We survey quarries, pipelines and river banks, and we build our own field equipment.
We need an unmanned fixed-wing survey aircraft that takes off and lands vertically and lives in an unattended roadside dock.

1. Quantity: 60 aircraft a year, for ten docks of six.
2. Range: 45 km out and 45 km back on one charge, at about 18 m/s.
3. Payload: any one of six sensors, up to 0.45 kg. The largest is a mapping camera of 62 × 58 × 44 mm with a lens 50 mm across and 26 mm long, held by M3 screws on 52 × 48 mm. Sensors are changed with one hand tool.
4. Take-off mass: 5 kg with its sensor.
5. Dock bay: 2,000 mm wide, 750 mm deep and 950 mm high, with the rotors turning. The floor is a bare, flat metal plate 700 mm across, without guides or contacts.
6. Charging: the dock supplies 25.2 V at 3 A for packs of 21.6 V nominal. Its lead ends in a two-pole magnetic plug, whose socket fits a 12 mm panel hole.
7. Total thrust: at least 1.6 times the weight.
8. Landing: 1 m/s, day after day, without damage.
9. Weather: rain and grit, -20 to 45 °C.
10. Positioning: centimetre satellite fixes in hover and in cruise.
11. Safety: a stop control at least 250 mm from any rotor, which cuts rotors and steering.
12. Repair: one technician changes a wing in the field with hand tools and does no wiring.
13. Cost: €6,000 each without the sensor, and at most €12,000 for all tooling.

The maker is a small plastics and light-metal workshop. It can't laminate composites, and its machine for free-form parts takes nothing longer than 360 mm.

The designer's answer:

## Ninety kilometres from a bay 750 mm deep

At 18 m/s, 90 km takes 83 minutes. The charger fixes six cells in series. Four in parallel give 21.6 V × 20 Ah = 432 Wh in a 1.8 kg pack.

| Layout | At the brief's limits | Result |
|---|---|---|
| Multirotor | Hover at 55 A × 21.6 V = 1,190 W empties the pack in 22 min, or 24 km | Too short |
| Aeroplane that sits level, with lift rotors | The body alone is 777 mm long | Doesn't fit the bay's depth |
| Tail-sitter | 1,802 wide, 639 deep over the rotor discs, 844 high | Chosen |

I expect 5.7 kg before wiring, so loads are worked at 6 kg.

## Five rotors

Each rotor gives 22 N. Four give 88 N, or 1.5 times 59 N of weight, which is too little. Five give 110 N, or 1.9 times. Four sit in pods, two on each side of the wing plane, and steer the hover by differences in thrust and torque. The fifth sits on the tail's centre line.

At full thrust a motor gives 0.42 N m. A propeller's torque falls with its thrust, so hover at 12 N takes 0.42 × 12 / 22 = 0.23 N m, against 0.33 N m rated. The motors drive directly, and their two ball bearings take the thrust.

One tube through each wing carries two pods, 180 mm either side of its middle. An 11-inch propeller then clears the wing by about 18 mm. The tube is 16 × 0.8 mm aluminium. The wing grips it off its middle, so 158 mm stand free on the back and 173 mm on the belly. Thrust bends it with 22 N × 173 mm = 3.8 N m, or 28 MPa. Stiffness decides the wall: with 0.15 kg pods on a rigid wing the two arms ring at about 99 and 86 Hz, under the rotors' 107 to 125 Hz in hover. On the same footing a 1.5 mm wall would put the belly arm at 111 Hz, inside the band. The back arm stays only 8 Hz clear, on an estimated pod mass, so a pod must be weighed and a built wing tapped before the wall is settled.

The propellers are still fixed, and their drag in cruise costs range. Folding ones bring blade pivots to buy and inspect.

## A wing without laminating

Free-form nylon would need three lengths for each 769 mm panel. Vacuum-formed ASA gives each face in one piece, on cheap moulds. The skins are 0.9 mm thick, on flat ribs and a rear web of the same plastic, so the wing grows and shrinks as one.

Bending goes through a bought 16 × 14 carbon tube that slides on a bent aluminium joiner, 14 × 1.5 mm. In a 3 g gust each wing lifts 88 N, about 300 mm outboard of its root. That is 26 N m on 167 mm³, or 160 MPa, against a yield of about 240 MPa.

The spar is bonded in one rib and free in the others. The steel hinge wire has 2 mm of room at each end, because 800 mm of ASA shrinks about 2.5 mm more than it does between 20 and -20 °C.

## Steering surfaces

Two elevons and two ruddervators each have a thin servo, with 15 mm arms at both ends of the pushrod. At full throw an elevon needs about 198 Pa × 0.0050 m³ × 0.3 = 0.30 N m. The servo is rated at 0.3 and peaks at 0.9. A ruddervator needs about a tenth of that. The peak puts 0.9 / 0.015 = 60 N in the rod, which bends the 1.5 mm aluminium horn to 28 MPa.

The elevons are sintered in three bonded lengths, since their hollow noses hold ribs, hinge slots and wire guides.

## Landing on a bare plate

Three fins at 120° carry the feet on a radius of 298 mm. At 1 m/s each foot takes 1 J. With rubber of an estimated 18 N/mm that gives √(2 × 1 × 18,000) = 190 N while the rotors still carry the weight; I take 200 N. The foot sinks 11 mm, and its screw head lies 15.5 mm above the sole.

A leg bends its fin's root with 200 N × 232 mm = 46 N m. A ring in the tail ties the trailing edges together, and knees lead the leading edges into a plywood bulkhead.

The plate has no contacts, so the dock's lead meets a magnetic socket in the belly.

## Pieces and processes

At 60 aircraft a year, injection moulds would use up the tooling money.

| Pieces | Material | Process and what it asks |
|---|---|---|
| Three body sections, cone, door, fins, elevons, ruddervators, wing tips, pod noses, cuffs, servo covers | PA12 | Sintered; under 360 mm, with ways out for powder |
| Root and pylon ribs, servo frames, hatch formers, latch, camera cradle, antenna bracket | PA12 | Sintered; bosses and sleeves in one piece |
| Wing skins, nose strips, hatch | ASA | Vacuum-formed and routed; open shells |
| Flat ribs, rear webs | ASA | Laser-cut; slots set each rib's place |
| Bulkheads, battery tray, avionics deck | Plywood | Laser-cut, varnished |
| Horns, hinge brackets, power tray | Aluminium 5052-H32 | Laser-cut; wire and pin holes drilled |
| Pylons, joiner | Aluminium 6061-T6 | Cut from tube; ends turned, or one bend |
| Motor mounts | Aluminium 6061-T6 | Turned cups |
| Hinge wires, latch spring, pitot mast | Stainless steel 304 | Cut, coiled or bent |
| Feet | EPDM | Pressed in a two-part mould |
| Power board | FR4 | Etched in four layers, varnished |

Motors, propellers, controllers, servos, battery, carbon tubes, avionics, connectors and fasteners are bought.

## Power, leads and rain

The battery lies ahead of the wing roots to bring the balance point forward. Its 150 A plug feeds a power board and five 40 A controllers. Five motors at 27 A draw 135 A, which the pack gives for 10 s only.

All leads run inside. Each wing has one plug, with six 30 A poles and seven signal poles, which finds a floating socket in the body. Motor leads pass through the pylon tube, whose forked ends let a pod slide off past them.

The hatch closes over a 3 mm coaming with a foam seal. The air inlet has a filter and a drained trap. The satellite antenna leans 45° toward the back, so that it sees the sky both upright and level.

## Assembly and service

1. Build each wing on its spar, fit its elevon and pylon, lay the leads and close it with the back skin.
2. Bond the three body sections round their bulkheads, then the fins.
3. Slide on the wings; each takes one bolt, and its plug mates as it goes home.
4. Fit the pods and tail motor, then the power tray, avionics deck and payload door.
5. Strap in the battery, close the hatch and fit the propellers.

The sensor comes out with its door, on four screws.

## Check against the brief

| Need | Verdict |
|---|---|
| 60 a year | No process needs volume tooling; shop hours not costed |
| 90 km | **Missed**: about 70 km, estimated. The four pod propellers must fold to save the 22% of cruise energy per kilometre still lacking (1 − 70 / 90), and 90 km flown on one dock charge have to show that it is enough |
| 0.45 kg sensor, one tool | Met for room and tool: the camera's 90 × 62 mm cradle passes the 93 × 69 mm opening, and one 2 mm key turns the four door screws and the cradle's four. 0.45 kg in a landing is to be tested |
| 5 kg | **Missed**: about 5.7 kg before wiring. A quarter less battery would save only 0.45 kg and lose a quarter of the energy, so a question to the buyer: may it take off at 6 kg? Whether wiring, folding propellers, heat sink and battery heater stay within the 0.3 kg between is to be weighed |
| Bay and plate | Met for size: 1,802 × 639 × 844 mm in 2,000 × 750 × 950; feet within 616 mm of the plate's 700. Landing within about 40 mm of the plate's middle, and square to the bay, is to be tested |
| Charging | Socket and voltage match; an empty pack takes 7 h or more. How full it gets behind the board's diode is to be tested. **Open** in frost: lithium-ion cells mustn't be charged below 0 °C, so the pack needs a heater. What brings the lead to the socket with nobody there is a question to the buyer |
| Thrust 1.6 | 1.9 calculated, for 10 s at a time; to be tested |
| Landing at 1 m/s | To be tested |
| Rain, grit, -20 to 45 °C | To be tested; made to shed rain, not watertight |
| Satellite fixes | To be tested |
| Stop control | Met: over 320 mm from the nearest rotor, against 250; cuts motors and servos |
| Wing change | Met: one bolt, no wiring |
| €6,000 and €12,000 | Not costed; formed sheet, bought tubes and mould-free nylon serve it, but folding propellers add to the price |

Weak spots:

- Sheet and nylon shells are heavier than laminate would be.
- The power board needs its cooling air: in still air at 45 °C, with all servos at their peak, a regulator comes within a few degrees of its limit, by estimate. If it cuts out in flight, the aircraft may come down on someone, so it needs a heat sink, sized for still air and proved at 45 °C.
- Standing up, the aircraft resists tipping with 56 N × 0.149 m = 8.3 N m. A flat-on wind of about 8 m/s can push it over, so it shouldn't wait outside the dock. For work out there, a frame must hold its three legs, pegged down or, on rock and asphalt, weighted; pegs and weights have to be worked out for the strongest wind in which it is handled.

## Still short of range and easily blown over

The model that follows has no folding blades, regulator heat sink, battery heater or ground frame yet. All four hold up its release, and so do the buyer's answers on mass and on the charging lead.

design.py (build123d, millimetres) builds the pieces and their assembly, and ends with product, the parts list, where each made piece names the folder of its shop programs. Its other words: bodies: what moves as one, the first standing still; joins: how the copies of a body hold; joints: a tree, each at 0 in the pose drawn; stops: copies that meet at the end of a range; loops: pins that close a linkage; springs: their two ends; cables: drawn only; order: each copy with the way it comes from, and how far; show: about six seconds of the product at work; yearly: how many are made in a year; spec: the ratings, loads, sizes and flows of such a product; drives: what moves each axis; tools: tool points with their payload; balances: it walks, flies, swims or balances. Part 1 of 4:

FILE: design.py
"""Five-rotor tail-sitter survey aircraft, standing on its tail: z through the nose, x along the span, its back toward -y."""

import functools
import math
from bisect import bisect

from build123d import *


# Fuselage. Rows are (z, radius); it is as deep as it is wide
HULL = [(67, 23.5), (100, 26.5), (160, 33.5), (220, 44), (280, 57.5), (340, 70), (400, 78), (470, 81.5), (520, 80), (576, 75.5), (636, 67.5), (696, 56.5), (743, 46.5)]
CONE = [(743, 46.5), (772, 37.5), (801, 25), (824, 13), (839, 4)]
TAIL_Z, CONE_Z, HEIGHT = HULL[0][0], HULL[-1][0], 844
WALL, THIN = 1.0, 0.8
BOND = 0.1  # glue line of sintered pieces
AFT_JOINT, MID_JOINT, LAP, LAP_WALL = 301, 550, 9, 2  # three bonded sections that fit the printer
FRAMES, FRAME_T, FRAME_DEPTH = (190, 353, 395, 432, 464, 538, 630, 703), 1, 5  # rings that stiffen the shell
FIN_FRAME_Z, FIN_FRAME_T, FIN_FRAME_BORE = 124, 2.5, 34  # the deep ring that ties the fins' trailing edges together in a landing
KNEE_T, KNEE_R, KNEE_Z = 4, (46, 54), 262  # a knee leads each fin's leading edge into the rear bulkhead; its inner edge at top and foot
NOSE_DECK, CONE_SEAT_R, CONE_SCREW_R, CONE_SCREW_TURN = 735, 44.5, 34, 30
ANTENNA, ANTENNA_SCREWS, ANTENNA_AT, ANTENNA_TILT = (28, 58), 20, (21, 753), 45  # it leans to the back, and so sees the sky in hover and in cruise
HATCH_Y, HATCH_TOP, HATCH_GAP, HATCH_WALL = -34, 719, 0.4, 0.9
SILL, SILL_T, LONGERON = 5.5, 1.5, 5
COAMING, COAMING_H, LAND, SEAL_T = 2, 3, 6, 1.5  # the hatch's seal lies this far under the surface, along both sills and across the front
GRIP_Z, GRIP = 395, (20, 3, 1.8)  # recesses for a fingernail under the hatch's edges
MAGNETS = {"front": (18, 706), "middle": (55, 572)}  # x and z of the hatch's magnets
MAGNET_D, MAGNET_H, MAGNET_PAD = 8, 3, 6
LATCH_Z, LATCH_W, LATCH_L, LATCH_TRAVEL = 322, 6, 17, 4
LATCH_Y, LATCH_BAR, LATCH_SPRING, LATCH_SCREW_X, LATCH_FLANGE = -49, 22, 11, 8.5, 2
LATCH_HOOK, LATCH_RAMP, LATCH_PILOT = 2, (3, 4.1), 1.7  # the ramp's run and rise
SHUTTER_W, SHUTTER_T, SHUTTER_GAP = 10, 1, 1.3  # the bolt's shutter under the hatch's slot
PITOT_ANGLE, PITOT_R, PITOT_KNEE, PITOT_COLLAR, PITOT_TIP = 146, 63, 726, 746, 813
MAST_D, MAST_WALL, MAST_BEND_R, MAST_BEND, MAST_FOOT = 6, 1, 18, 60, 14
PLY, DECK_PLY = 3, 2
INSERT_D, INSERT_L, BOSS_D, CLEAR_M3 = 4, 4, 8.5, 3.4  # M3 heat-set inserts

# Wing, in its own plane: x along the span, y toward the nose, z out of its back
DIHEDRAL, WING_Y = 4, -2
ROOT_X, TIP_X = 99, 868  # the panel's seams
LEAD_Z, LEAD_SWEEP, HINGE_Z, HINGE_SWEEP = 413, 14.8, 224.5, 15.5  # both lines at x = 0, swept forward
ROOT_FOIL, TIP_FOIL, CAMBER = (34, 0.64), (22, 0.84), 3  # thickness, and the hinge's share of the chord
EDGE = 1.0  # trailing edges
ROOT_TRAIL = [(16, 71), (22, 76), (27, 88), (31, 103), (36, 115), (43, 125), (52, 132.5), (64, 138.5), (82, 143.5), (100, 148.5)]  # x, z
FLARE, FLARE_REACH = 4, 7  # the blend of wing and fins into the fuselage
TIP_ROWS = [(TIP_X, 0, 1), (880, 3.5, 0.95), (890, 14, 0.8), (897, 32, 0.58), (901, 58, 0.35), (903, 90, 0.14)]  # x, nose set back, thickness kept
TIP_ROOM = [(TIP_X + 1.5, 1.5, 0.99), (879, 5, 0.95), (889, 15.5, 0.8), (896, 33.5, 0.58)]  # the tip's hollow lies 1 further inboard, so that the swept corner keeps its wall
TIP_BEAD = (894, 442, 492, 8)  # x, from z, to z, diameter
SHEET, SKIN = 1.0, 0.9
RIB_T, TAB = 1.5, 5.4  # ribs and web are ASA too, so that the wing grows with heat as one piece; a tab on each rib sets it in the web
NOSE_SHEET, NOSE_T, NOSE_LAP = 0.6, 0.5, 9  # the strip that both skins lap on at the leading edge
RIB_INSET, LIP, SEAM, LEAD_SEAM = 1.1, 5.2, 0.15, 0.09
# Along the hinge line: u outboard, v forward, w out of the back
ELEVON_ROWS = [(20, 100), (310, 100), (910, 29)]  # u, chord
ELEVON_ROOT, ELEVON_ROOT_GAP, ELEVON_TIP_X = [(84, 0), (39.5, -101)], 5, 865.5  # its inner edge in u, v
ELEVON_JOINTS = (310, 604)  # three bonded lengths that fit the printer
ELEVON_RIBS = (130, 260, 425, 540, 770, 835)
SPAR_D, SPAR_BORE, SPAR_V, SPAR_W, SPAR_U, SPAR_SLEEVE_U = 16, 14.1, 92, 2, (132, 808), 146  # bonded in the pylon rib alone, and free to slide in the others
JOINER_D, JOINER_WALL, JOINER_R, JOINER_LEG, JOINER_LEAD_IN = 14, 1.5, 60, 205, 0.8
RIB_U, HINGE_RIBS = (200, 364, 470, 580, 690, 800), (200, 364, 690)
LOCATING_RIB, HINGE_PLAY, HINGE_FLOAT = 364, 0.3, 2  # the hinge beside the horn locates the elevon, and the others let it grow
WEB_V, WEB_U, FLANGE = 14.5, (116.6, 893), 9
TONGUE_V, TONGUE_W, TONGUE_T, TONGUE_U, WING_BOLT_U = 150, 18, 9, 127, 135
PLUG_V, PLUG_U, PLUG, PLUG_NOSE = 120, 131, (33, 18, 16), (28, 13, 8)  # wing connector: its middle and mating face; width, height and length
PLUG_FLOAT, PLUG_LEDGE, PLUG_BARB = 0.5, 2, (8, 5, 0.5)  # the socket floats in its pocket; width, length and catch of its barbs
WIRE_D, WIRE_HOLE, ELEVON_WIRE_U = 2, 2.3, (66, 913)
WIRE_FLOORS = (ELEVON_WIRE_U[0] - HINGE_FLOAT, ELEVON_WIRE_U[1] + HINGE_FLOAT)  # its blind holes end here, so that the cold wing can shrink along it
WIRE_POINT, FUNNEL_D, FUNNEL_L = 0.5, 5.5, 2.5  # they lead the wire from hole to hole
BRACKET_T, BRACKET_NECK, BRACKET_EYE, WIRE_EYE = 2, 4, 5.4, 2.05
THROW, ELEVON_DOWN = 25, 20
CUFF_X, CUFF_V, CUFF_T = (193, 304), 35, 0.8

# Pylons, pods and rotors
PYLON_X, PYLON_Y, PYLON_Z, PYLON_D, POD_OFFSET = 248, -15, 412, 16, 180  # the belly pods match those on the back
PYLON_WALL = 0.8  # the arms then ring at about 80 Hz, well under the rotors' 107 to 125 Hz in hover
PYLON_SLOT, PYLON_ENTRY = (8, 33), 30  # ways for the motor leads
PYLON_END, PYLON_PIN, PYLON_PIN_HOLE = (15.9, 42), (3, 6), 3.1  # the turned ends that the pods slide on; the dowel that sets the tube in the wing
CONNECTOR, CONNECTOR_NOSE, CONNECTOR_AT = (11, 12), (9, 8), (6.5, 21)  # a motor's plug and socket stand on the pylon, under the pod's nose
BOLT_HOLE, BREAK, POD_INSERT_X = 3.2, 0.4, 18.7
POD_D, POD_Z, MOUNT_H, MOUNT_WALL, MOUNT_FLOOR = 41, 398, 26, 1.5, 2.5
POD_NOSE = [(0, 20.5), (12, 18.8), (25, 14.8), (37, 9), (45.5, 3.6)]  # height, radius
POD_NOSE_H = 49
MOTOR_D, MOTOR_H, MOTOR_BASE_D, MOTOR_BASE_H, STATOR_D, STACK = 41, 23, 37, 4, 35, 10
MOTOR_CROSS, MOTOR_SHAFT, MOTOR_BEARING = (19, 25), 4, (9, 4)  # four M3 on the 19 x 25 cross; 684 bearings
SHAFT_OPENING, LEAD_HOLE, PLUG_HOLE, LEAD_R = 9, 7, 11.5, 13  # a motor's plug passes through its mount
TAIL_MOTOR_Z, TAIL_MOUNT_D, TAIL_MOUNT_H, TAIL_MOUNT_WALL = 81, 44, 10.5, 4
TAIL_SCREW_H, TAIL_SCREW_R, TAIL_SCREW_ANGLES = 6.5, 24, (45, 135)  # two screws on the belly side hold the tail drive
PROP_D, POD_PITCH, TAIL_PITCH, HUB_D, HUB_H, PROP_SCREWS = 279, 152, 178, 20, 7, 12  # 11 inch, two M3 screws 12 apart
BLADE = [(8, 12, 5), (18, 16, 3.8), (32, 24, 3), (48, 28, 2.6), (68, 27, 2.2), (90, 23, 1.8), (112, 17.5, 1.3), (130, 11.5, 0.9), (PROP_D / 2 - 0.3, 5, 0.6)]  # radius, chord, thickness

# Fins, in their own plane: x outward, y toward the nose. Rows are (x, leading edge, thickness)
FIN_ANGLES = {1: 30, -1: 150, 0: 270}
FIN_ROWS = [(66, 284, 19), (95, 266, 18.2), (124, 248, 17.3), (153, 230, 16.5), (182, 212, 15.6), (211, 194, 14.8), (236, 178.5, 14), (256, 166, 13.5), (272, 154, 13.2), (284, 141, 13), (293, 125, 12), (299, 107, 10.3), (302.5, 89, 7.5), (304.5, 70, 4)]
FIN_ROOT = FIN_ROWS[0][0]  # the fin's seam
FIN_TRAIL_Z, FIN_TRAIL_SWEEP, FIN_HINGE_Z, FIN_HINGE_SWEEP = 122.5, 20, 194, 25.5
RUDDER_TIP_X, RUDDER_GAP, RUDDER_LIP = 254, 2, 2.8
RUDDER_ROOT = [(99, 0), (77, -60)]  # its inner edge in u, v, raked to clear the lowered elevon
RUDDER_EYE_U, RUDDER_WIRE_U, RUDDER_RIBS, FIN_RIBS = 190, (77, 337), (150, 235), (94, 144, 195, 245)
WIRE_HOOK, WIRE_HOOK_R = 9, 3  # the ruddervator's wire is drawn out by this end, which lies in a groove of the leg
TIP_DRAIN = 4.2, (270, -7, 0), (300, -7, 0)  # diameter and ends of the powder's way out through a ruddervator's tip and the fin's wall that faces it
FIN_SPAR, FIN_PIN = (6, 22, 30, 262), (4, 86, 14, 56)  # diameter, v, from u, to u
FOOT_R, FOOT_H, FOOT_D, LEG_D, LEG_TOP = 298, 28, 20, 14.5, 96
FOOT_SOLE, FOOT_ROUND, FOOT_SHOULDER = 14, 5, 21
FOOT_BORE, FOOT_RECESS, FOOT_SCREW = 9.4, 18.5, 4  # soft rubber, 18 N/mm: a landing at 1 m/s puts 200 N on each leg

# Servos and linkages: x along the hinge from the horn, y forward
ELEVON_HORN_U, RUDDER_HORN_U = 379, 105
LINK, ARM, ELEVON_LINK_TILT = 46, 15, -3.5  # a parallelogram, in the open on the belly side
HORN_T, HORN_NOTCH, CLEVIS_PIN, CLEVIS_HOLE, CLEVIS_L = 1.5, 7, 1.55, 1.6, 17
HORN_WELL, HORN_WELL_V, HORN_WELL_W = 12, 1, 2.5  # the round well in an elevon's back, in which the horn's root is bonded
SERVO, SERVO_AXIS, SERVO_X = (30, 30, 10), 7, 3.5  # thin wing servo
SERVO_LUGS = [(SERVO_X + SERVO[0] / 2, LINK - SERVO_AXIS - 4), (SERVO_X + SERVO[0] / 2, LINK - SERVO_AXIS + SERVO[1] + 4)]
SERVO_LEAD_V, SERVO_PLUG, SERVO_PLUG_IN = LINK + 17, (8, 3.4, 10), 5  # where its lead plugs in
BAY, COVER_SEAT = (-7, 38, 30, 78), 3.8  # the opening over a servo
FIN_WEB_V, FIN_WEB_T, FIN_WEB_END = BAY[3] + 0.5, 1.5, FIN_RIBS[2]  # a web ahead of that opening closes a side fin's nose to a box, which a landing compresses
FIN_WEB_HOLES, FIN_WEB_HOLE_D = (76, 112, 170), 5  # the powder leaves each bay of the box by one of these

# Equipment
# 24 cells of 21.55 x 70.2 lie crosswise in four nested rows of six, 70.2 x 77.5 x 140.1; busbars and wrap take the rest, and the protection board lies on its back
BATTERY, BATTERY_BOARD, BATTERY_BOARD_Z = (75, 80, 143), (56, 10, 64), 600
BATTERY_Z, STRAP_Z, STRAP_W, STRAP_T, TRAY_WEBS = MID_JOINT + PLY, (612, 652), 20, 1.5, (572, 668)  # it brings the balance point 6% of the chord ahead of the neutral point
QS8, QS8_NOSE, QS8_X = (36, 17, 26), (32, 13, 12), 10  # the battery's plug lies above the sills, where a hand closes round it
CAMERA, CAMERA_Z, CAMERA_Y, LENS, CAMERA_SCREWS = (62, 44, 58), 502, 45, (50, 26), (52, 48)
CRADLE_T, CRADLE_POSTS, WINDOW_D, WINDOW_Y, WINDOW_T = 3, (80, 48), 56, 73, 2
DOOR, DOOR_T, DOOR_LEDGE, DOOR_GAP, DOOR_SCREWS, DOOR_Y, DOOR_PAD = (100, 76), 1.2, 3.5, 0.3, (88, 18), 62, 2  # the payload comes out with this door in the belly
DAMPER = 8
DECK_Y, DECK_Z, DECK_W, DECK_POSTS = -12, (425, 546), 118, [(x, z) for x in (-54, 54) for z in (464, 538)]
AUTOPILOT, COMPUTER, RADIO, RECEIVER = (-27, 459), (24, 459), (27, 516), (-25, 516)  # x and z on the deck
STACK_HOLES, STACK_H = 30.5, 10  # M3 on the 30.5 square
TRAY_Y, TRAY_T, TRAY_Z, TRAY_W = 38, 1.5, (348, 457), 102
TRAY_POSTS = [(h * x, z) for h in (-1, 1) for x, z in ((46, 353), (56, 444))]
ESC, ESC_Z, ESC_X = (15, 8, 32), 376, (-38, -19, 0, 19, 38)
BOARD, BOARD_Z, BOARD_HOLES, BOARD_T, BOARD_LIFT, BOARD_CORNER = (100, 62), 426, (92, 54), 1.6, 6.5, 3
BATTERY_PADS, ESC_PADS = ((37, 23), (37, 9)), [((x - 3, -26.5), (x + 3, -26.5)) for x in (-26, -13, 0, 13, 26)]  # plus and minus on the board
BATTERY_PAD_D, ESC_PAD_D = 4.4, 2.1  # for 6 and 1.5 square mm
SOCKETS = {"computer": (-44.5, -16.5), "servos": (-44.5, -7), "camera": (-44.5, 2), "arming": (-44.5, 10), "main": (-44.5, 18.6), "autopilot": (-24, 26), "charge": (-21.5, 18)}  # on the board
INLET_Z, RANGER_Z, SCOOP, SWITCH_Z = 612, 262, (22, 11, 40), 708  # on the belly
INLET, FILTER, FILTER_SQUEEZE = (18, 7), (20, 10, 4), 0.5  # the filter's slot, open to the belly
TRAP_Y, TRAP_Z, DRAIN_D, DRAINS = 51, (594, 628), 4, (6, 350)  # the water trap under the inlet; x and z of the belly's drains
MAIN_SWITCH_TURN, CHARGE_TURN, CHARGE_Z = -36, 30, 330  # round from the middle of the belly
COMPASS, DIPOLE_D, DIPOLE_U = (36, 13, 6), 6.8, (50, 210)  # the compass lies far out in the right wing, the radio's antenna in the centre fin


def sin(a):
    return math.sin(math.radians(a))


def cos(a):
    return math.cos(math.radians(a))


def tan(a):
    return math.tan(math.radians(a))


def curve(rows, x):
    """The value at x on a smooth curve through rows of (x, value)."""
    def slope(k):
        a, b = rows[max(k - 1, 0)], rows[min(k + 1, len(rows) - 1)]
        return (b[1] - a[1]) / (b[0] - a[0])
    k = min(max(bisect([r[0] for r in rows], x) - 1, 0), len(rows) - 2)
    h = rows[k + 1][0] - rows[k][0]
    t = (x - rows[k][0]) / h
    return (1 + 2 * t) * (1 - t) ** 2 * rows[k][1] + t * (1 - t) ** 2 * h * slope(k) + t * t * (3 - 2 * t) * rows[k + 1][1] + t * t * (t - 1) * h * slope(k + 1)


def block(x0, x1, y0, y1, z0, z1):
    return Solid.make_box(abs(x1 - x0), abs(y1 - y0), abs(z1 - z0), Plane((min(x0, x1), min(y0, y1), min(z0, z1))))


def rod(d, a, b):
    way = Vector(b) - Vector(a)
    return Solid.make_cylinder(d / 2, way.length, Plane(a, z_dir=way))


def prism(points, z0=-40, z1=40, plane=Plane.XY):
    return plane * Solid.extrude(Face(Wire.make_polygon([(x, y, z0) for x, y in points])), (0, 0, z1 - z0))


def layer(z0, z1):
    return block(-400, 400, -400, 400, z0, z1)


def handed(part, hand):
    """The right-hand piece as it is, or its mirror image for the left."""
    if hand > 0:
        return part
    with BuildPart() as left:
        add(part)
        mirror(about=Plane.XY, mode=Mode.REPLACE)
    return left.part


def grid(size):
    return [(x * size[0] / 2, y * size[1] / 2) for x in (-1, 1) for y in (-1, 1)]


# Where the wings, fins and linkages lie. hand: 1 right, -1 left, 0 the fin on the back
HANDS = (1, -1)
SWEPT = Pos(0, HINGE_Z) * Rot(0, 0, HINGE_SWEEP)
NOSE = Pos(0, LEAD_Z) * Rot(0, 0, LEAD_SWEEP)  # x along the leading edge
FIN_SWEPT = Pos(0, FIN_HINGE_Z) * Rot(0, 0, -FIN_HINGE_SWEEP)
WING = {h: Plane((0, WING_Y, 0), (h * cos(DIHEDRAL), -sin(DIHEDRAL), 0), (-sin(DIHEDRAL), -h * cos(DIHEDRAL), 0)).location for h in HANDS}
FIN = {h: Plane((0, 0, 0), (cos(a), sin(a), 0), (sin(a), -cos(a), 0)).location for h, a in FIN_ANGLES.items()}
HINGE = {h: WING[h] * SWEPT for h in HANDS}
FIN_HINGE = {h: FIN[h] * FIN_SWEPT for h in FIN}
ELEVON_LINK = {h: Pos(ELEVON_HORN_U, 0, 0) * Rot(h * ELEVON_LINK_TILT, 0, 0) for h in HANDS}
RUDDER_LINK = Pos(RUDDER_HORN_U, 0, 0)
PYLON_IN_WING = Plane((PYLON_X / cos(DIHEDRAL), PYLON_Z, 0), (cos(DIHEDRAL), 0, -sin(DIHEDRAL)), (sin(DIHEDRAL), 0, cos(DIHEDRAL))).location
FACING_BACK = Rot(90, 0, 0)  # z toward -y, y toward the nose
FACING_BELLY = Rot(-90, 0, 0)
UPSIDE_DOWN = Rot(180, 0, 0)


# ---------------------------------------------------------------- the outer shape

def radius(z):
    return curve(HULL, z)


@functools.cache
def hull(inset=0.0):
    """The spindle of the fuselage, or what lies inset inside it. It runs on past both ends."""
    heights = [TAIL_Z - 4 + (CONE_Z - TAIL_Z + 8) * k / 18 for k in range(19)]
    points = [(radius(z) - inset * math.hypot(1, (radius(z + 1) - radius(z - 1)) / 2), z) for z in heights]
    with BuildPart() as spindle:
        with BuildSketch(Plane.YZ):
            with BuildLine():
                Spline(*points)
                Polyline(points[-1], (0, heights[-1]), (0, heights[0]), points[0])
            make_face()
        revolve(axis=Axis.Z)
    return spindle.part.solid()


def naca(t):
    """Half the thickness of a four-digit NACA section of unit thickness, at t of its chord."""
    return 5 * (0.2969 * math.sqrt(t) - 0.126 * t - 0.3516 * t ** 2 + 0.2843 * t ** 3 - 0.1036 * t ** 4)


def crowded(count):
    """Shares of a chord, close together at the nose."""
    return [1 - cos(90 * k / count) for k in range(count + 1)]


def aerofoil(x, stations, inset=0.0, swell=None):
    """Points round the section at x, from stations of (y, half thickness, camber), moved in by inset and out by swell."""
    line = [Vector(x, y, c + h) for y, h, c in stations[::-1]] + [Vector(x, y, c - h) for y, h, c in stations[1:]]
    points = []
    for k, p in enumerate(line):
        a, b = line[max(k - 1, 0)], line[min(k + 1, len(line) - 1)]
        way = ((p - a).normalized() if k else Vector()) + ((b - p).normalized() if k < len(line) - 1 else Vector())
        out = Vector(0, -way.Z, way.Y).normalized()
        points.append(p + out * ((swell(p, out) if swell else 0) - inset))
    return points


def skinned(sections):
    """The solid through sections of aerofoil points."""
    wires = [Wire([Edge.make_spline(p, parameters=list(range(len(p)))), Edge.make_line(p[-1], p[0])]) for p in sections]
    return Solid.make_loft(wires, ruled=len(wires) == 2)


def wing_half(x, s):
    """Half the wing's thickness at s of the way from leading edge to hinge."""
    k = (x - ROOT_X) / (TIP_X - ROOT_X)
    return (1 - k) * ROOT_FOIL[0] * naca(s * ROOT_FOIL[1]) + k * TIP_FOIL[0] * naca(s * TIP_FOIL[1])


def wing_stations(x, trail=None, aft=4, set_back=0.0, kept=1.0):
    """From the leading edge to the hinge line, and on to a trailing edge if one is given."""
    lead, hinge = LEAD_Z + x * tan(LEAD_SWEEP) - set_back, HINGE_Z + x * tan(HINGE_SWEEP)
    front = [(lead + s * (hinge - lead), wing_half(x, s) * kept, CAMBER * kept * 6.75 * s * (1 - s) ** 2) for s in crowded(12)]
    return front + [(hinge + (trail - hinge) * k / aft, front[-1][1] + (EDGE / 2 - front[-1][1]) * k / aft, 0) for k in range(1, aft + 1) if trail]


@functools.cache
def wing(x0, x1, inset=0.0):
    """The wing ahead of its hinge line, between two stations."""
    return skinned([aerofoil(x, wing_stations(x), inset) for x in (x0, x1)])


def along_hinge(shape):
    return SWEPT.inverse() * shape


def ahead_of(v):
    return block(0, 1000, v, 250, -60, 60)


def behind_nose(distance):
    """What lies more than this behind the leading edge, along the hinge line."""
    return along_hinge(NOSE * block(0, 1100, -distance, -300, -60, 60))


def rib_outline(u, inset=RIB_INSET):
    """The wing's section square to the hinge line, as (v, w)."""
    ends = [[(SWEPT.inverse() * Pos(p)).position for p in aerofoil(x, wing_stations(x), inset)] for x in (ROOT_X, TIP_X)]
    return [tuple(a + (b - a) * ((u - a.X) / (b.X - a.X)))[1:] for a, b in zip(*ends)]


def fin_stations(x, lead, thickness, end=1.0):
    trail = FIN_TRAIL_Z - x * tan(FIN_TRAIL_SWEEP)
    return [(lead + (trail - lead) * t * end, thickness * naca(t * end) + EDGE / 2 * t * end, 0) for t in crowded(12)]


def fin_row(x):
    """Leading edge and thickness on the straight part of a fin, run on inward."""
    a, b = FIN_ROWS[0], FIN_ROWS[6]
    return [p + (q - p) * (x - a[0]) / (b[0] - a[0]) for p, q in zip(a[1:], b[1:])]


@functools.cache
def fin(inset=0.0):
    """A fin's outer shape, or the room in it."""
    rows = [(FIN_ROOT + 1.5, *fin_row(FIN_ROOT + 1.5)), *FIN_ROWS[1:10]] if inset else FIN_ROWS
    return skinned([aerofoil(x, fin_stations(x, lead, thickness, 0.9 if inset else 1), inset * 1.1) for x, lead, thickness in rows])


def blend(place, x, seam, trail, chord, nose, sunk):
    """How far a root's section swells toward the fuselage: nothing at the panel's seam or at the trailing edge."""
    def swell(p, out):
        q = (place * Pos(p)).position
        gap = math.hypot(q.X, q.Y) - radius(q.Z) + sunk
        ahead = max(out.Y, 0) ** 2  # the blend is fullest round the leading edge
        fading = math.tanh((seam - sunk - x) / 9) * math.tanh(4 * (p.Y - trail) / chord)
        return FLARE * (1 + nose * ahead) * (1 - math.tanh(gap / (FLARE_REACH + 1.5 * nose * ahead))) * fading - 0.3 * sunk * ahead
    return swell


@functools.cache
def wing_root(inset=0.0):
    """The right wing's blended root on the fuselage, or the room in it."""
    sections = []
    for k in range(14):
        x = 19 + (ROOT_X - 2 * inset - 19) * k / 13
        trail = curve(ROOT_TRAIL, x)
        stations = wing_stations(x, trail)
        sections.append(aerofoil(x, stations[:-1] if inset else stations, inset, blend(WING[1], x, ROOT_X, trail, 300, 4, 1.5 * inset)))
    return skinned(sections)


@functools.cache
def fin_root(inset=0.0):
    sections = []
    for k in range(8):
        x = 21 + (FIN_ROOT - 1.5 * inset - 21) * k / 7
        lead, thickness = fin_row(x)
        stations = fin_stations(x, lead, thickness, 0.84 if inset else 1)
        sections.append(aerofoil(x, stations, inset, blend(FIN[0], x, FIN_ROOT, FIN_TRAIL_Z - x * tan(FIN_TRAIL_SWEEP), 400, 0, 1.5 * inset)))
    return skinned(sections)


def both(shape, place=Pos()):
    """A right-hand feature, placed, and its mirror image on the left."""
    return [place * shape, (place * shape).mirror(Plane.YZ)]


def flap(rows, inset=0.0):
    """A control surface with a round nose on the x axis, or the room in it; rows are (u, nose radius, chord)."""
    wires = []
    for u, nose, chord in rows:
        lean = math.degrees(math.asin((nose - EDGE / 2) / chord))
        r, end = nose - inset, chord - (inset / sin(lean) if inset else 0)
        top, bottom = (u, -r * sin(lean), r * cos(lean)), (u, -r * sin(lean), -r * cos(lean))
        wires.append(Wire([Edge.make_three_point_arc(top, (u, r, 0), bottom), *Wire.make_polygon([bottom, (u, -end, -EDGE / 2), (u, -end, EDGE / 2), top], close=False).edges()]))
    return Solid.make_loft(wires, ruled=True)


def elevon_row(u):
    (u0, c0), (u1, c1) = ELEVON_ROWS[:2] if u <= ELEVON_ROWS[1][0] else ELEVON_ROWS[1:]
    return u, wing_half(u * cos(HINGE_SWEEP), 1) - 0.4, c0 + (c1 - c0) * (u - u0) / (u1 - u0)


def rudder_row(u):
    def exact(u):
        x = u * cos(FIN_HINGE_SWEEP)
        lead, thickness = fin_row(x)
        hinge, trail = FIN_HINGE_Z - x * tan(FIN_HINGE_SWEEP), FIN_TRAIL_Z - x * tan(FIN_TRAIL_SWEEP)
        return thickness * naca((lead - hinge) / (lead - trail)), (hinge - trail) * cos(FIN_TRAIL_SWEEP) / cos(FIN_HINGE_SWEEP - FIN_TRAIL_SWEEP)
    return u, *(a + (b - a) * (u - 60) / 220 for a, b in zip(exact(60), exact(280)))


def cove(row, u0, u1, lip, gap):
    """The room that a control surface's nose turns in, and all that lies behind the lip."""
    nose = Solid.make_cone(row(u0)[1] + gap, row(u1)[1] + gap, u1 - u0, Plane((u0, 0, 0), (0, -1, 0), (1, 0, 0)))
    return nose.fuse(block(u0, u1, -140, lip, -30, 30))


def hinge_slot(u, play=HINGE_PLAY):
    """The slot in a control surface's nose in which a hinge eye swings."""
    reach, half, u0, u1 = 16, BRACKET_NECK / 2 + 0.7, u - BRACKET_T / 2 - play, u + BRACKET_T / 2 + play
    wedge = prism([(0, half), (reach, half + reach * tan(THROW + 2)), (reach, -half - reach * tan(THROW + 2)), (0, -half)], u0, u1, Plane.YZ)
    return wedge.fuse(rod(BRACKET_EYE + 0.8, (u0, 0, 0), (u1, 0, 0)))


def funnel(u, way, wall=0.0):
    """The lead-in to a hole for a hinge wire: its mouth lies at u, and it narrows outboard (1) or inboard (-1)."""
    return Solid.make_cone(FUNNEL_D / 2 + wall, WIRE_HOLE / 2 - 0.1 + wall, FUNNEL_L, Plane((u, 0, 0), z_dir=(way, 0, 0)))


# ---------------------------------------------------------------- fuselage

def seat_radius(z):
    """The round lap at a joint between two sections."""
    return round(min(radius(z), radius(z + LAP)) - 2.2, 1)


def spigot(z):
    """A flange under the joint at z, which carries a bulkhead, and the ring that the next section slides over."""
    r = seat_radius(z)
    with BuildPart() as ring:
        with BuildSketch(Plane.XZ):
            Polygon((r - 6, z - 1.2), (radius(z - 4) - WALL / 2, z - 4), (radius(z) - WALL / 2, z), (r, z), (r, z + LAP - 0.5), (r - 0.4, z + LAP), (r - LAP_WALL, z + LAP), (r - LAP_WALL, z), (r - 6, z), align=None)
        revolve(axis=Axis.Z)
    return ring.part


def socket(z):
    r = seat_radius(z) + BOND
    with BuildPart() as ring:
        with BuildSketch(Plane.XZ):
            Polygon((r + 0.4, z), (radius(z) - WALL / 2, z), (radius(z + LAP) - WALL / 2, z + LAP), (r, z + LAP), (r, z + 0.4), align=None)
        revolve(axis=Axis.Z)
    return ring.part


def clocking_key(z, grown=0.0):
    """A wedge in the socket at z, on the belly side, which enters a notch in the spigot and clocks the two sections"""
    r = seat_radius(z)
    return prism([(-2.5 - grown, z + 4 - grown), (2.5 + grown, z + 4 - grown), (4 + grown, z + LAP + 2), (-4 - grown, z + LAP + 2)], -r - 1, LAP_WALL - r + 10 * grown, Plane.XZ)


def hatch_room(z0=AFT_JOINT - 1, z1=HATCH_TOP):
    return block(-90, 90, HATCH_Y, -100, z0, z1)


def hatch_way(z0, z1):
    """The opening between the sills."""
    return hull(SILL) & block(-90, 90, HATCH_Y - 5, HATCH_Y + 10, z0, z1)


def hatch_rim(z0, z1, front0, front1, height):
    """A band along both sills from z0 to z1, and across the back between front0 and front1."""
    return block(-90, 90, HATCH_Y + 0.5, HATCH_Y - height, z0, z1).fuse(block(-90, 90, HATCH_Y, -90, front0, front1))


def coaming(z0, z1):
    """The upstand round the opening, which carries the seal and which the hatch fits over."""
    rim = hatch_rim(AFT_JOINT + LAP + 1, HATCH_TOP, HATCH_TOP - LAND, HATCH_TOP + 1.5, COAMING_H)
    return (hull(COAMING) & rim & layer(z0, z1)) - hull(COAMING + 1)


def scoop(z, way, grown=0.0):
    """A ramp sunk in the belly, deepest at z; way is 1 if it runs out toward the nose."""
    width, depth, length = SCOOP
    return prism([(radius(z) - depth - grown, z - way * grown), (radius(z + way * length) + 0.3 - grown, z + way * length), (100, z + way * length), (100, z - way * grown)], -width / 2 - grown, width / 2 + grown, Plane.YZ)


def frames(z0, z1):
    """The rings inside the shell between two heights."""
    return [(hull(WALL / 2) & layer(z - FRAME_T / 2, z + FRAME_T / 2)) - hull(FRAME_DEPTH) for z in FRAMES if z0 < z < z1]


def door_outline(grown=0.0):
    with BuildPart() as outline:
        with BuildSketch(Plane.XZ.offset(-50)):
            with Locations((0, CAMERA_Z)):
                RectangleRounded(DOOR[0] + 2 * grown, DOOR[1] + 2 * grown, 8 + grown)
        extrude(amount=-40)
    return outline.part


def insert_holes(places):
    return [place * rod(INSERT_D, (0, 0, 1), (0, 0, -INSERT_L - 3)) for place in places]


def joiner_line():
    """The joiner's apex, and the way each leg runs from it."""
    a, b = ((HINGE[1] * Pos(u, SPAR_V, SPAR_W)).position for u in (0, 1))
    way = b - a
    return a - way * (a.X / way.X), way, Vector(-way.X, way.Y, way.Z)


def make_nose_cone():
    bosses = PolarLocations(CONE_SCREW_R, 3, CONE_SCREW_TURN).locations
    with BuildPart() as cone:
        for inset, mode in ((0, Mode.ADD), (WALL * 1.25, Mode.SUBTRACT)):
            rows = [(r - inset, z) for z, r in CONE] + [(0, HEIGHT - 2.4 * inset)]
            if inset:
                rows = [(CONE_SEAT_R - 1.3, CONE_Z + 3), *rows[1:]]
            with BuildSketch(Plane.XZ):
                with BuildLine():
                    Spline(*rows[:-1])
                    SagittaArc(rows[-2], rows[-1], -0.7)
                    r = CONE_SEAT_R - (1.3 if inset else BOND)
                    foot = NOSE_DECK + PLY
                    Polyline(rows[-1], (0, foot), *([(r, foot)] if inset else [(r - 0.4, foot), (r, foot + 0.4), (r, CONE_Z)]), rows[0])
                make_face()
            revolve(axis=Axis.Z, mode=mode)
        with BuildSketch(Plane.XY.offset(NOSE_DECK + PLY)):
            with PolarLocations((CONE_SCREW_R + CONE_SEAT_R - 0.8) / 2, 3, CONE_SCREW_TURN):
                Rectangle(CONE_SEAT_R - 0.8 - CONE_SCREW_R, 2)
            with Locations(*bosses):
                Circle(BOSS_D / 2)
        extrude(amount=9)
        add(insert_holes([Pos(0, 0, NOSE_DECK + PLY) * b * UPSIDE_DOWN for b in bosses]), mode=Mode.SUBTRACT)
    return cone.part


def mast_foot():
    """Where the pitot mast starts inside the fuselage, and the way it runs out, in the plane of the mast."""
    way = Vector(sin(MAST_BEND), 0, cos(MAST_BEND))
    return Vector(PITOT_R - MAST_BEND_R * (1 - cos(MAST_BEND)), 0, PITOT_KNEE - MAST_BEND_R * sin(MAST_BEND)) - way * MAST_FOOT, way


def magnet_places(name):
    x, z = MAGNETS[name]
    return [Pos(side * x, HATCH_Y, z) for side in HANDS]


INLET_Y = radius(INLET_Z) - SCOOP[1] + 1 + INLET[1] / 2
FILTER_Y, FILTER_Z = radius(INLET_Z) - SCOOP[1], INLET_Z - WALL - FILTER[2]
SWITCH_Y, SWITCH_L, CHARGE_Y, PANEL_T = 49, 16, 63, 2  # the recessed faces of the switches, far from the rotors, and of the charging socket
SWITCH_SEATS = [Rot(0, 0, turn) * Pos(0, SWITCH_Y, SWITCH_Z) * FACING_BELLY for turn in (0, MAIN_SWITCH_TURN)]
CHARGE_SEAT = Rot(0, 0, CHARGE_TURN) * Pos(0, CHARGE_Y, CHARGE_Z) * FACING_BELLY


def panel_boss(seat):
    return seat * rod(22, (0, 0, -PANEL_T), (0, 0, 20))


def panel_holes(seat):
    """The recess and the hole for a 12 mm panel part."""
    return [seat * rod(d, (0, 0, z), (0, 0, 20)) for d, z in ((19, 0), (12.2, -PANEL_T - 1))]


def water_trap():
    """A box under the inlet, open toward the nose: the air turns and rises out of it, and the water leaves by its drain"""
    half, (z0, z1) = SCOOP[0] / 2, TRAP_Z
    box = block(-half - WALL, half + WALL, TRAP_Y, 90, z0, z1) - block(-half, half, TRAP_Y + WALL, 91, z0 + WALL, z1 + 1)
    return box + block(-half - 0.5, half + 0.5, FILTER_Y - WALL, 90, FILTER_Z - WALL, INLET_Z)


def make_forward_section():
    foot, way = mast_foot()
    mast = Rot(0, 0, PITOT_ANGLE)
    tray_y, drain_z = BATTERY[1] / 2 + PLY, TRAP_Z[0] + WALL + DRAIN_D / 2 + 0.1
    with BuildPart() as room:
        add(hull(WALL) & layer(MID_JOINT - 1, NOSE_DECK - 1.5))
        add([block(-90, 90, HATCH_Y - 1, HATCH_Y + SILL_T, MID_JOINT - 2, HATCH_TOP + 1.5), scoop(INLET_Z, 1, WALL), mast * rod(MAST_D + 4, foot + way * 2, foot + way * 24)], mode=Mode.SUBTRACT)
        add([*frames(MID_JOINT, CONE_Z), *[panel_boss(seat) for seat in SWITCH_SEATS]], mode=Mode.SUBTRACT)
        add([water_trap(), block(-90, 90, HATCH_Y, -90, HATCH_TOP, HATCH_TOP + 1.5) - hull(COAMING + 0.5)], mode=Mode.SUBTRACT)
        for z in TRAY_WEBS:  # the battery tray lies on these webs
            add(block(-90, 90, tray_y, 90, z - 1, z + 1) - rod(12, (0, tray_y + 10, z - 2), (0, tray_y + 10, z + 2)), mode=Mode.SUBTRACT)
    with BuildPart() as section:
        add(hull() & layer(MID_JOINT, CONE_Z))
        add(room.part, mode=Mode.SUBTRACT)
        add([socket(MID_JOINT), clocking_key(MID_JOINT)])
        add([hatch_room(), hatch_way(MID_JOINT - 1, HATCH_TOP + 2)], mode=Mode.SUBTRACT)
        add(block(-BATTERY[0] / 2 - 0.8, BATTERY[0] / 2 + 0.8, HATCH_Y - 1, HATCH_Y + 10, BATTERY_Z, BATTERY_Z + BATTERY[2] + 2), mode=Mode.SUBTRACT)  # the battery's way in
        add(coaming(MID_JOINT, CONE_Z))
        for name, (x, z) in MAGNETS.items():
            add(hull(WALL / 2) & (block(-90, 90, HATCH_Y, HATCH_Y + MAGNET_H + 1.2, z - MAGNET_PAD, z + MAGNET_PAD) - block(MAGNET_PAD - x, x - MAGNET_PAD, -90, 90, z - 9, z + 9)))
            add([place * rod(MAGNET_D + 2 * BOND, (0, -1, 0), (0, MAGNET_H, 0)) for place in magnet_places(name)], mode=Mode.SUBTRACT)
        add(rod(2 * CONE_SEAT_R, (0, 0, NOSE_DECK), (0, 0, CONE_Z + 1)), mode=Mode.SUBTRACT)
        add(rod(2 * CONE_SEAT_R - 12, (0, 0, NOSE_DECK - 3), (0, 0, NOSE_DECK + 1)), mode=Mode.SUBTRACT)
        add(mast * rod(MAST_D + 2 * BOND, foot, foot + way * 30), mode=Mode.SUBTRACT)
        add(scoop(INLET_Z, 1), mode=Mode.SUBTRACT)  # cooling air comes in here
        add([block(-INLET[0] / 2, INLET[0] / 2, INLET_Y - INLET[1] / 2, INLET_Y + INLET[1] / 2, FILTER_Z - 2, INLET_Z + 1), rod(DRAIN_D, (0, TRAP_Y + 10, drain_z), (0, 90, drain_z))], mode=Mode.SUBTRACT)
        add(block(-FILTER[0] / 2, FILTER[0] / 2, FILTER_Y, 90, FILTER_Z, FILTER_Z + FILTER[2]), mode=Mode.SUBTRACT)
        add([hole for seat in SWITCH_SEATS for hole in panel_holes(seat)], mode=Mode.SUBTRACT)
    return section.part


TRAY_SEATS = [Pos(x, TRAY_Y + TRAY_T, z) * FACING_BACK for x, z in TRAY_POSTS]
CRADLE_SEATS = [Pos(x, CAMERA_Y + CRADLE_T + DAMPER, CAMERA_Z + z) * FACING_BACK for x, z in grid(CRADLE_POSTS)]
DOOR_SEATS = [Pos(x, DOOR_Y, CAMERA_Z + z) * FACING_BELLY for x, z in grid(DOOR_SCREWS)]
DECK_SEATS = [Pos(x, DECK_Y + DAMPER, z) * FACING_BACK for x, z in DECK_POSTS]
WING_BOLT_W = -9.5  # where the wing bolt's head bears
SOCKET_U, PLUG_OUT, BARB_U = PLUG_U - PLUG[2], PLUG_U + PLUG[2], PLUG_U - 6


def plug_pocket(u0, u1, grown):
    return block(u0, u1, PLUG_V - PLUG[0] / 2 - grown, PLUG_V + PLUG[0] / 2 + grown, SPAR_W - PLUG[1] / 2 - grown, SPAR_W + PLUG[1] / 2 + grown)


def tongue(u0, u1, grown=0.0):
    return block(u0, u1, TONGUE_V - TONGUE_W / 2 - grown, TONGUE_V + TONGUE_W / 2 + grown, SPAR_W - TONGUE_T / 2 - grown, SPAR_W + TONGUE_T / 2 + grown)


def joiner_slot(grown):
    """The way of the joiner's right leg into its saddle from behind."""
    apex, way, _ = joiner_line()
    plane = Plane(apex + way * 30, x_dir=way.cross(Vector(0, 0, 1)), z_dir=way)
    r = JOINER_D / 2 + grown
    return rod(2 * r, plane.origin, apex + way * 125).fuse(prism([(-r, 0), (r, 0), (r, 70), (-r, 70)], 0, 95, plane))


def make_centre_section():
    slot = joiner_slot(BOND)
    with BuildPart() as root_room:
        add(WING[1] * wing_root(WALL))
        add([HINGE[1] * s for s in (tongue(TONGUE_U - 2, 160, 1.6), rod(9, (WING_BOLT_U, TONGUE_V, 0), (WING_BOLT_U, TONGUE_V, -30)))], mode=Mode.SUBTRACT)
        add(HINGE[1] * block(98, 160, SPAR_V - 2, SPAR_V + 9, -30, 30), mode=Mode.SUBTRACT)  # the joiner's saddle
        add(layer(AFT_JOINT - 1, AFT_JOINT + 1.2), mode=Mode.SUBTRACT)  # a rib for the bond
    with BuildPart() as room:
        add(hull(WALL))
        add(both(root_room.part))
        add([*both(plug_pocket(SOCKET_U - 1.5, 160, PLUG_FLOAT + 1), HINGE[1]), panel_boss(CHARGE_SEAT)], mode=Mode.SUBTRACT)
        add(block(-90, 90, HATCH_Y - 1, HATCH_Y + SILL_T, AFT_JOINT - 2, MID_JOINT + 2), mode=Mode.SUBTRACT)
        add([seat * rod(BOSS_D, (0, 0, 0), (0, 0, -40)) for seat in TRAY_SEATS], mode=Mode.SUBTRACT)
        for x, z in DECK_POSTS:
            top, side = DECK_Y + DAMPER, math.copysign(90, x)
            add(rod(BOSS_D, (x, top, z), (x, top + 9, z)).fuse(prism([(x, top), (side, top), (side, top + 42), (x, top + 8)], z - 0.8, z + 0.8)), mode=Mode.SUBTRACT)
        add(frames(AFT_JOINT, MID_JOINT), mode=Mode.SUBTRACT)
        for stringer in (block(-90, 90, -0.6, 0.6, DECK_POSTS[0][1] - 20, MID_JOINT - 4), block(-0.6, 0.6, 0, 90, AFT_JOINT + LAP + 5, DECK_POSTS[0][1])):  # where the hands grip
            add(stringer - hull(FRAME_DEPTH - 0.5), mode=Mode.SUBTRACT)
        add(block(-90, 90, HATCH_Y, HATCH_Y + LONGERON, DECK_POSTS[0][1] - 10, MID_JOINT - 2.5) - hull(LONGERON - 1), mode=Mode.SUBTRACT)  # these carry the battery past the door
        add(door_outline(2) - hull(2 * DOOR_T + 0.2), mode=Mode.SUBTRACT)
        add(block(-90, 90, HATCH_Y, HATCH_Y + GRIP[1] + 1.2, GRIP_Z - GRIP[0] / 2 - 1.2, GRIP_Z + GRIP[0] / 2 + 1.2) - hull(GRIP[2] + 1.2), mode=Mode.SUBTRACT)
    with BuildPart() as section:
        add(hull())
        add(both(wing_root(), WING[1]))
        add(layer(AFT_JOINT, MID_JOINT), mode=Mode.INTERSECT)
        add(room.part, mode=Mode.SUBTRACT)
        add([socket(AFT_JOINT), spigot(MID_JOINT) - clocking_key(MID_JOINT, BOND / 2)])
        add([hatch_room(), hatch_way(AFT_JOINT - 1, MID_JOINT + LAP + 1), block(-90, 90, HATCH_Y + SILL_T + 0.3, -90, MID_JOINT, MID_JOINT + LAP + 1)], mode=Mode.SUBTRACT)
        add(coaming(AFT_JOINT, MID_JOINT))
        add(rod(2 * (seat_radius(AFT_JOINT) + BOND), (0, 0, AFT_JOINT - 1), (0, 0, AFT_JOINT + LAP + 0.3)), mode=Mode.SUBTRACT)
        add(clocking_key(AFT_JOINT))
        add([slot, slot.mirror(Plane.YZ)], mode=Mode.SUBTRACT)
        windows = block(BARB_U - PLUG_BARB[1] - 0.5, BARB_U + 0.1, PLUG_V - PLUG_BARB[0] / 2 - 1, PLUG_V + PLUG_BARB[0] / 2 + 1, SPAR_W - PLUG[1] / 2 - 2, SPAR_W + PLUG[1] / 2 + 2)
        for cut in (plug_pocket(SOCKET_U, 170, PLUG_FLOAT), plug_pocket(SOCKET_U - 8, PLUG_U, -PLUG_LEDGE), windows):  # the wing's socket snaps in against a ledge
            add(both(cut, HINGE[1]), mode=Mode.SUBTRACT)
        add([*panel_holes(CHARGE_SEAT), *both(rod(DRAIN_D, (DRAINS[0], 60, DRAINS[1]), (DRAINS[0], 90, DRAINS[1])))], mode=Mode.SUBTRACT)
        for cut in (tongue(TONGUE_U - 0.5, 170, 0.15), rod(CLEAR_M3, (WING_BOLT_U, TONGUE_V, 0), (WING_BOLT_U, TONGUE_V, -30)), rod(6.4, (WING_BOLT_U, TONGUE_V, WING_BOLT_W), (WING_BOLT_U, TONGUE_V, -30))):
            add(both(cut, HINGE[1]), mode=Mode.SUBTRACT)
        add(block(-90, 90, HATCH_Y - 1, HATCH_Y + GRIP[1], GRIP_Z - GRIP[0] / 2, GRIP_Z + GRIP[0] / 2) - hull(GRIP[2]), mode=Mode.SUBTRACT)
        add(door_outline(-DOOR_LEDGE), mode=Mode.SUBTRACT)
        for x, z in grid(DOOR_SCREWS):
            lug = block(x, math.copysign(90, x), DOOR_Y - 4, DOOR_Y, CAMERA_Z + z - BOSS_D / 2 + 0.5, CAMERA_Z + z + BOSS_D / 2 - 0.5)
            add(rod(BOSS_D, (x, DOOR_Y - 8, CAMERA_Z + z), (x, DOOR_Y, CAMERA_Z + z)).fuse(lug) & hull(WALL / 2))
        add([door_outline(DOOR_GAP) - hull(DOOR_T + 0.2), *[seat * rod(BOSS_D + 2 * DOOR_GAP, (0, 0, 0), (0, 0, 20)) for seat in DOOR_SEATS]], mode=Mode.SUBTRACT)
        add(insert_holes(TRAY_SEATS + DOOR_SEATS + DECK_SEATS), mode=Mode.SUBTRACT)
    return section.part


def make_payload_door():
    """It carries the window, and the posts for the cradle's dampers."""
    with BuildPart() as door:
        add(door_outline() - hull(DOOR_T))
        add([seat * rod(BOSS_D, (0, 0, 0), (0, 0, -30)) for seat in CRADLE_SEATS] + [seat * rod(BOSS_D, (0, 0, 0), (0, 0, 20)) for seat in DOOR_SEATS])
        add(rod(WINDOW_D + 3, (0, WINDOW_Y - 1.2, CAMERA_Z), (0, 85, CAMERA_Z)))
        add(hull(), mode=Mode.INTERSECT)
        add(insert_holes(CRADLE_SEATS), mode=Mode.SUBTRACT)
        add([seat * rod(d, (0, 0, z), (0, 0, 20)) for d, z in ((CLEAR_M3, -1), (6.4, DOOR_PAD)) for seat in DOOR_SEATS], mode=Mode.SUBTRACT)
        add([rod(d, (0, y, CAMERA_Z), (0, 90, CAMERA_Z)) for d, y in ((WINDOW_D + 0.4, WINDOW_Y), (WINDOW_D - 5, WINDOW_Y - 3))], mode=Mode.SUBTRACT)
    return door.part


def elevon_bay(grown=0.0):
    """What lies outboard of the elevon's inner edge."""
    (u0, v0), (u1, v1) = ELEVON_ROOT
    return prism([(u0 - ELEVON_ROOT_GAP - grown, 20), (u0 - ELEVON_ROOT_GAP - grown, v0), (u1 - 1.5 - grown, v1), (u1 - 1.5 - grown, v1 - 20), (150, v1 - 20), (150, 20)])


def rudder_bay(root=RUDDER_GAP, tip=RUDDER_GAP / 2):
    """What lies between a ruddervator's ends, along its hinge line, with so much more at each end."""
    (u0, v0), (u1, v1) = RUDDER_ROOT
    outboard = prism([(u0 - root, 30), (u0 - root, v0), (u1 - root, v1), (u1 - root, v1 - 20), (400, v1 - 20), (400, 30)])
    return outboard & (FIN_SWEPT.inverse() * block(0, RUDDER_TIP_X + tip, 0, 300, -45, 45))

def fin_rod(spec, grown=0.0, past=0.0):
    d, v, u0, u1 = spec
    return rod(d + 2 * grown, (u0 - past, v, 0), (u1 + past, v, 0))


FIN_LEADS = (32, SERVO_LEAD_V)  # v of the holes through a fin's root and ribs, for the powder and for the lead


def fin_lead_holes():
    return [rod(7, (u, v, 0), (u + 16, v, 0)) for v in FIN_LEADS for u in [(FIN_ROOT - v * sin(FIN_HINGE_SWEEP)) / cos(FIN_HINGE_SWEEP) - 8]]


LATCH_FOOT = AFT_JOINT + PLY  # the latch stands on the rear bulkhead
LATCH_SEATS = [Pos(h * LATCH_SCREW_X, LATCH_Y, LATCH_FOOT + LATCH_FLANGE) for h in HANDS]
TAIL_SEATS = [Rot(0, 0, a) * Pos(TAIL_SCREW_R, 0, TAIL_MOTOR_Z + TAIL_SCREW_H) * Rot(0, 90, 0) for a in TAIL_SCREW_ANGLES]


def make_tail_section():
    with BuildPart() as root_room:
        add(WING[1] * wing_root(WALL))
        add(HINGE[1] * (elevon_bay(1.2) & cove(elevon_row, 10, 140, LIP + 1.2, 2)), mode=Mode.SUBTRACT)
        add(HINGE[1] * rod(FUNNEL_D + 2, (WIRE_FLOORS[0] - 1.5, 0, 0), (90, 0, 0)), mode=Mode.SUBTRACT)
        add(layer(AFT_JOINT - 1.2, AFT_JOINT + 1), mode=Mode.SUBTRACT)  # a rib for the bond
    with BuildPart() as fin_room:
        add(FIN[1] * fin_root(WALL))
        add(FIN_HINGE[1] * (rudder_bay(RUDDER_GAP + 1.3) & block(0, 200, -100, 0, -20, 20)), mode=Mode.SUBTRACT)
    with BuildPart() as room:
        add(hull(WALL))
        add(both(root_room.part))
        add([FIN[0] * fin_root(WALL), *both(fin_room.part)])
        add([FIN_HINGE[h] * fin_rod(spec, 1.5, 2) for h in FIN for spec in (FIN_SPAR, FIN_PIN)], mode=Mode.SUBTRACT)
        add([layer(TAIL_MOTOR_Z, TAIL_MOTOR_Z + TAIL_MOUNT_H + 2), scoop(RANGER_Z, -1, WALL), *frames(TAIL_Z, AFT_JOINT)], mode=Mode.SUBTRACT)
        add(layer(FIN_FRAME_Z, FIN_FRAME_Z + FIN_FRAME_T) - rod(FIN_FRAME_BORE, (0, 0, TAIL_Z), (0, 0, AFT_JOINT)), mode=Mode.SUBTRACT)
        knee = prism([(KNEE_R[1], KNEE_Z), (FIN_ROOT, KNEE_Z), (FIN_ROOT, AFT_JOINT + 1), (KNEE_R[0], AFT_JOINT + 1)], -KNEE_T / 2, KNEE_T / 2)
        add([FIN[h] * knee for h in FIN], mode=Mode.SUBTRACT)
    with BuildPart() as section:
        add(hull())
        add(both(wing_root(), WING[1]))
        add([FIN[h] * fin_root() for h in FIN])
        add(layer(TAIL_Z, AFT_JOINT), mode=Mode.INTERSECT)
        add(room.part, mode=Mode.SUBTRACT)
        add(spigot(AFT_JOINT) - clocking_key(AFT_JOINT, BOND / 2))
        add(hull(WALL / 2) & block(-LATCH_SCREW_X - 3, LATCH_SCREW_X + 3, LATCH_Y + 3, -90, AFT_JOINT - 7, AFT_JOINT))  # it takes the latch's screws
        add([seat * rod(LATCH_PILOT, (0, 0, 0), (0, 0, -15)) for seat in LATCH_SEATS], mode=Mode.SUBTRACT)
        add(both(elevon_bay() & cove(elevon_row, 12, 138, LIP, 0.8), HINGE[1]), mode=Mode.SUBTRACT)
        add(both(rudder_bay() & block(0, 200, -100, -1, -11, 11), FIN_HINGE[1]), mode=Mode.SUBTRACT)
        add(both(rod(WIRE_HOLE, (WIRE_FLOORS[0], 0, 0), (90, 0, 0)).fuse(funnel(ELEVON_ROOT[0][0] - ELEVON_ROOT_GAP + 0.1, -1)), HINGE[1]), mode=Mode.SUBTRACT)
        add([FIN_HINGE[h] * hole for h in FIN for hole in (fin_rod(FIN_SPAR, BOND, 0.5), fin_rod(FIN_PIN, BOND, 0.5), *fin_lead_holes())], mode=Mode.SUBTRACT)
        add(rod(TAIL_MOUNT_D + 0.3, (0, 0, TAIL_Z), (0, 0, TAIL_MOTOR_Z + TAIL_MOUNT_H)), mode=Mode.SUBTRACT)  # the mount thrusts against this ledge
        add(rod(TAIL_MOUNT_D - 5, (0, 0, TAIL_Z), (0, 0, TAIL_MOTOR_Z + TAIL_MOUNT_H + 5)), mode=Mode.SUBTRACT)
        add([seat * rod(d, (0, 0, z), (0, 0, 5)) for d, z in ((CLEAR_M3, -5), (6.4, 0)) for seat in TAIL_SEATS], mode=Mode.SUBTRACT)
        add(scoop(RANGER_Z, -1), mode=Mode.SUBTRACT)  # the range sensor looks tailward from here
        add(block(-7, 7, radius(RANGER_Z) - SCOOP[1] + 1.5, radius(RANGER_Z) - 4, RANGER_Z - 1, RANGER_Z + 2), mode=Mode.SUBTRACT)
    return section.part


LATCH_SLOT = (LATCH_Z - LATCH_L / 2 - LATCH_TRAVEL + 1, LATCH_Z + LATCH_L / 2 - LATCH_TRAVEL + 2.5, LATCH_W + 1)  # from z, to z, width


def make_hatch():
    z0, z1, width = LATCH_SLOT
    with BuildPart() as hatch:
        add(hull() & block(-90, 90, HATCH_Y - SEAM, -100, AFT_JOINT + HATCH_GAP, HATCH_TOP - HATCH_GAP))
        add(hull(HATCH_WALL), mode=Mode.SUBTRACT)
        with BuildSketch(Plane.XZ):
            with Locations((0, (z0 + z1) / 2)):
                SlotOverall(z1 - z0, width, rotation=90)
        extrude(amount=100, mode=Mode.SUBTRACT)
    return hatch.part


def make_hatch_former(name):
    """An arch bonded in the hatch, with a magnet in each foot. Its feet stand inside the coaming."""
    x, z = MAGNETS[name]
    inside = math.sqrt((radius(z + MAGNET_PAD) - COAMING - 1) ** 2 - (HATCH_Y - COAMING_H) ** 2)
    with BuildPart() as former:
        add(block(-90, 90, HATCH_Y - SEAM, -100, z - 3, z + 3) - hull(HATCH_WALL + 3))
        add([block(h * (x - MAGNET_PAD), h * 90, HATCH_Y - SEAM, HATCH_Y - COAMING_H - 2.5, z - MAGNET_PAD, z + MAGNET_PAD) for h in HANDS])
        add(hull(HATCH_WALL + BOND), mode=Mode.INTERSECT)
        add(both(block(inside - 0.6, 90, HATCH_Y + 1, HATCH_Y - COAMING_H - 0.5, z - 9, z + 9)), mode=Mode.SUBTRACT)
        add([place * rod(MAGNET_D + 2 * BOND, (0, 1, 0), (0, -SEAM - MAGNET_H, 0)) for place in magnet_places(name)], mode=Mode.SUBTRACT)
    return former.part


def make_hatch_seal():
    """Foam tape on the coaming; the hatch squeezes it by a quarter. It ends open at the tail end, where water runs out"""
    front = HATCH_TOP - LAND + 1
    with BuildPart() as seal:
        add(hatch_rim(AFT_JOINT + LAP + 2, front + COAMING_H, front, front + COAMING_H, COAMING_H) & hatch_room())
        add(hull(COAMING - SEAL_T), mode=Mode.INTERSECT)
        add(hull(COAMING), mode=Mode.SUBTRACT)
    return seal.part


LATCH_END = LATCH_FOOT + LATCH_SPRING + LATCH_BAR


def make_latch_housing():
    half = LATCH_W / 2 + 0.25
    with BuildPart() as housing:
        with BuildSketch(Plane.XY.offset(LATCH_FOOT)):
            with Locations((0, LATCH_Y)):
                RectangleRounded(LATCH_W + 4, LATCH_W + 4, 1.5)
        extrude(amount=LATCH_END + 2 - LATCH_FOOT)
        with BuildSketch(Plane.XY.offset(LATCH_FOOT)):
            with Locations((0, LATCH_Y)):
                SlotCenterToCenter(2 * LATCH_SCREW_X, 7)
        extrude(amount=LATCH_FLANGE)
        add([block(-half, half, LATCH_Y - half, LATCH_Y + half, LATCH_FOOT, LATCH_END), block(-1.75, 1.75, LATCH_Y, LATCH_Y - 9, LATCH_FOOT, LATCH_END - 4)], mode=Mode.SUBTRACT)
        add([seat * rod(2.6, (0, 0, 0), (0, 0, -LATCH_FLANGE)) for seat in LATCH_SEATS], mode=Mode.SUBTRACT)
    return housing.part


def make_latch_bolt():
    """Its head stands through the hatch and hooks over the slot's forward end; the closing hatch pushes it aft by its ramp."""
    z0, z1, (run, rise) = LATCH_Z - LATCH_L / 2 + 2, LATCH_SLOT[1] + LATCH_HOOK, LATCH_RAMP
    with BuildPart() as bolt:
        with BuildSketch(Plane.YZ):
            Polygon((-radius(z0) - 0.3, z0), (-radius(z1) - 0.3, z1), (-radius(z1) - 1.1, z1), (-radius(z1) - 1.1 - rise, z1 - run), (-radius(z1) - 1.1 - rise, z1 - run - 1.5), (-radius(LATCH_Z) - 2.6, LATCH_Z), (-radius(z0 + 2) - 3.4, z0 + 2), (-radius(z0) - 2.4, z0), align=None)
        extrude(amount=LATCH_W / 2, both=True)
        with BuildSketch(Plane.XZ):
            with Locations((0, (z0 + z1) / 2)):
                SlotOverall(z1 - z0, LATCH_W - 0.1, rotation=90)
        extrude(amount=100, mode=Mode.INTERSECT)
        with BuildSketch(Plane.YZ):  # the shutter turns the rain that falls through the slot out at the hatch's tail end
            top = [(HATCH_WALL + SHUTTER_GAP - radius(z), z) for z in (LATCH_SLOT[0] - 1, z1)]
            Polygon(*top[::-1], *[(y + SHUTTER_T, z) for y, z in top], align=None)
        extrude(amount=SHUTTER_W / 2, both=True)
        add(block(-1.5, 1.5, LATCH_Y, -radius(LATCH_Z) - 1.5, z0 + 1, z1 - LATCH_HOOK - 2))
        add(block(-LATCH_W / 2, LATCH_W / 2, LATCH_Y - LATCH_W / 2, LATCH_Y + LATCH_W / 2, LATCH_END - LATCH_BAR, LATCH_END))
        add(rod(SPRING_D - 2, (0, LATCH_Y, LATCH_FOOT + LATCH_TRAVEL), (0, LATCH_Y, LATCH_END - 1)))  # it guides the spring, and stops on the bulkhead
    return bolt.part


SPRING_D, SPRING_WIRE, SPRING_FREE = 5.5, 0.5, 16


def make_latch_spring():
    with BuildPart() as spring:
        with BuildSketch():
            Circle(SPRING_D / 2)
            Circle(SPRING_D / 2 - SPRING_WIRE, mode=Mode.SUBTRACT)
        extrude(amount=LATCH_SPRING)
    return spring.part


def make_rear_bulkhead():
    with BuildPart() as bulkhead:
        with BuildSketch():
            Circle(seat_radius(AFT_JOINT) - LAP_WALL - 0.2)
            with Locations((0, 4)):
                RectangleRounded(80, 72, 28, mode=Mode.SUBTRACT)
            with Locations(*[(h * LATCH_SCREW_X, LATCH_Y) for h in HANDS]):
                Circle(1.25, mode=Mode.SUBTRACT)
        extrude(amount=PLY)
    return bulkhead.part
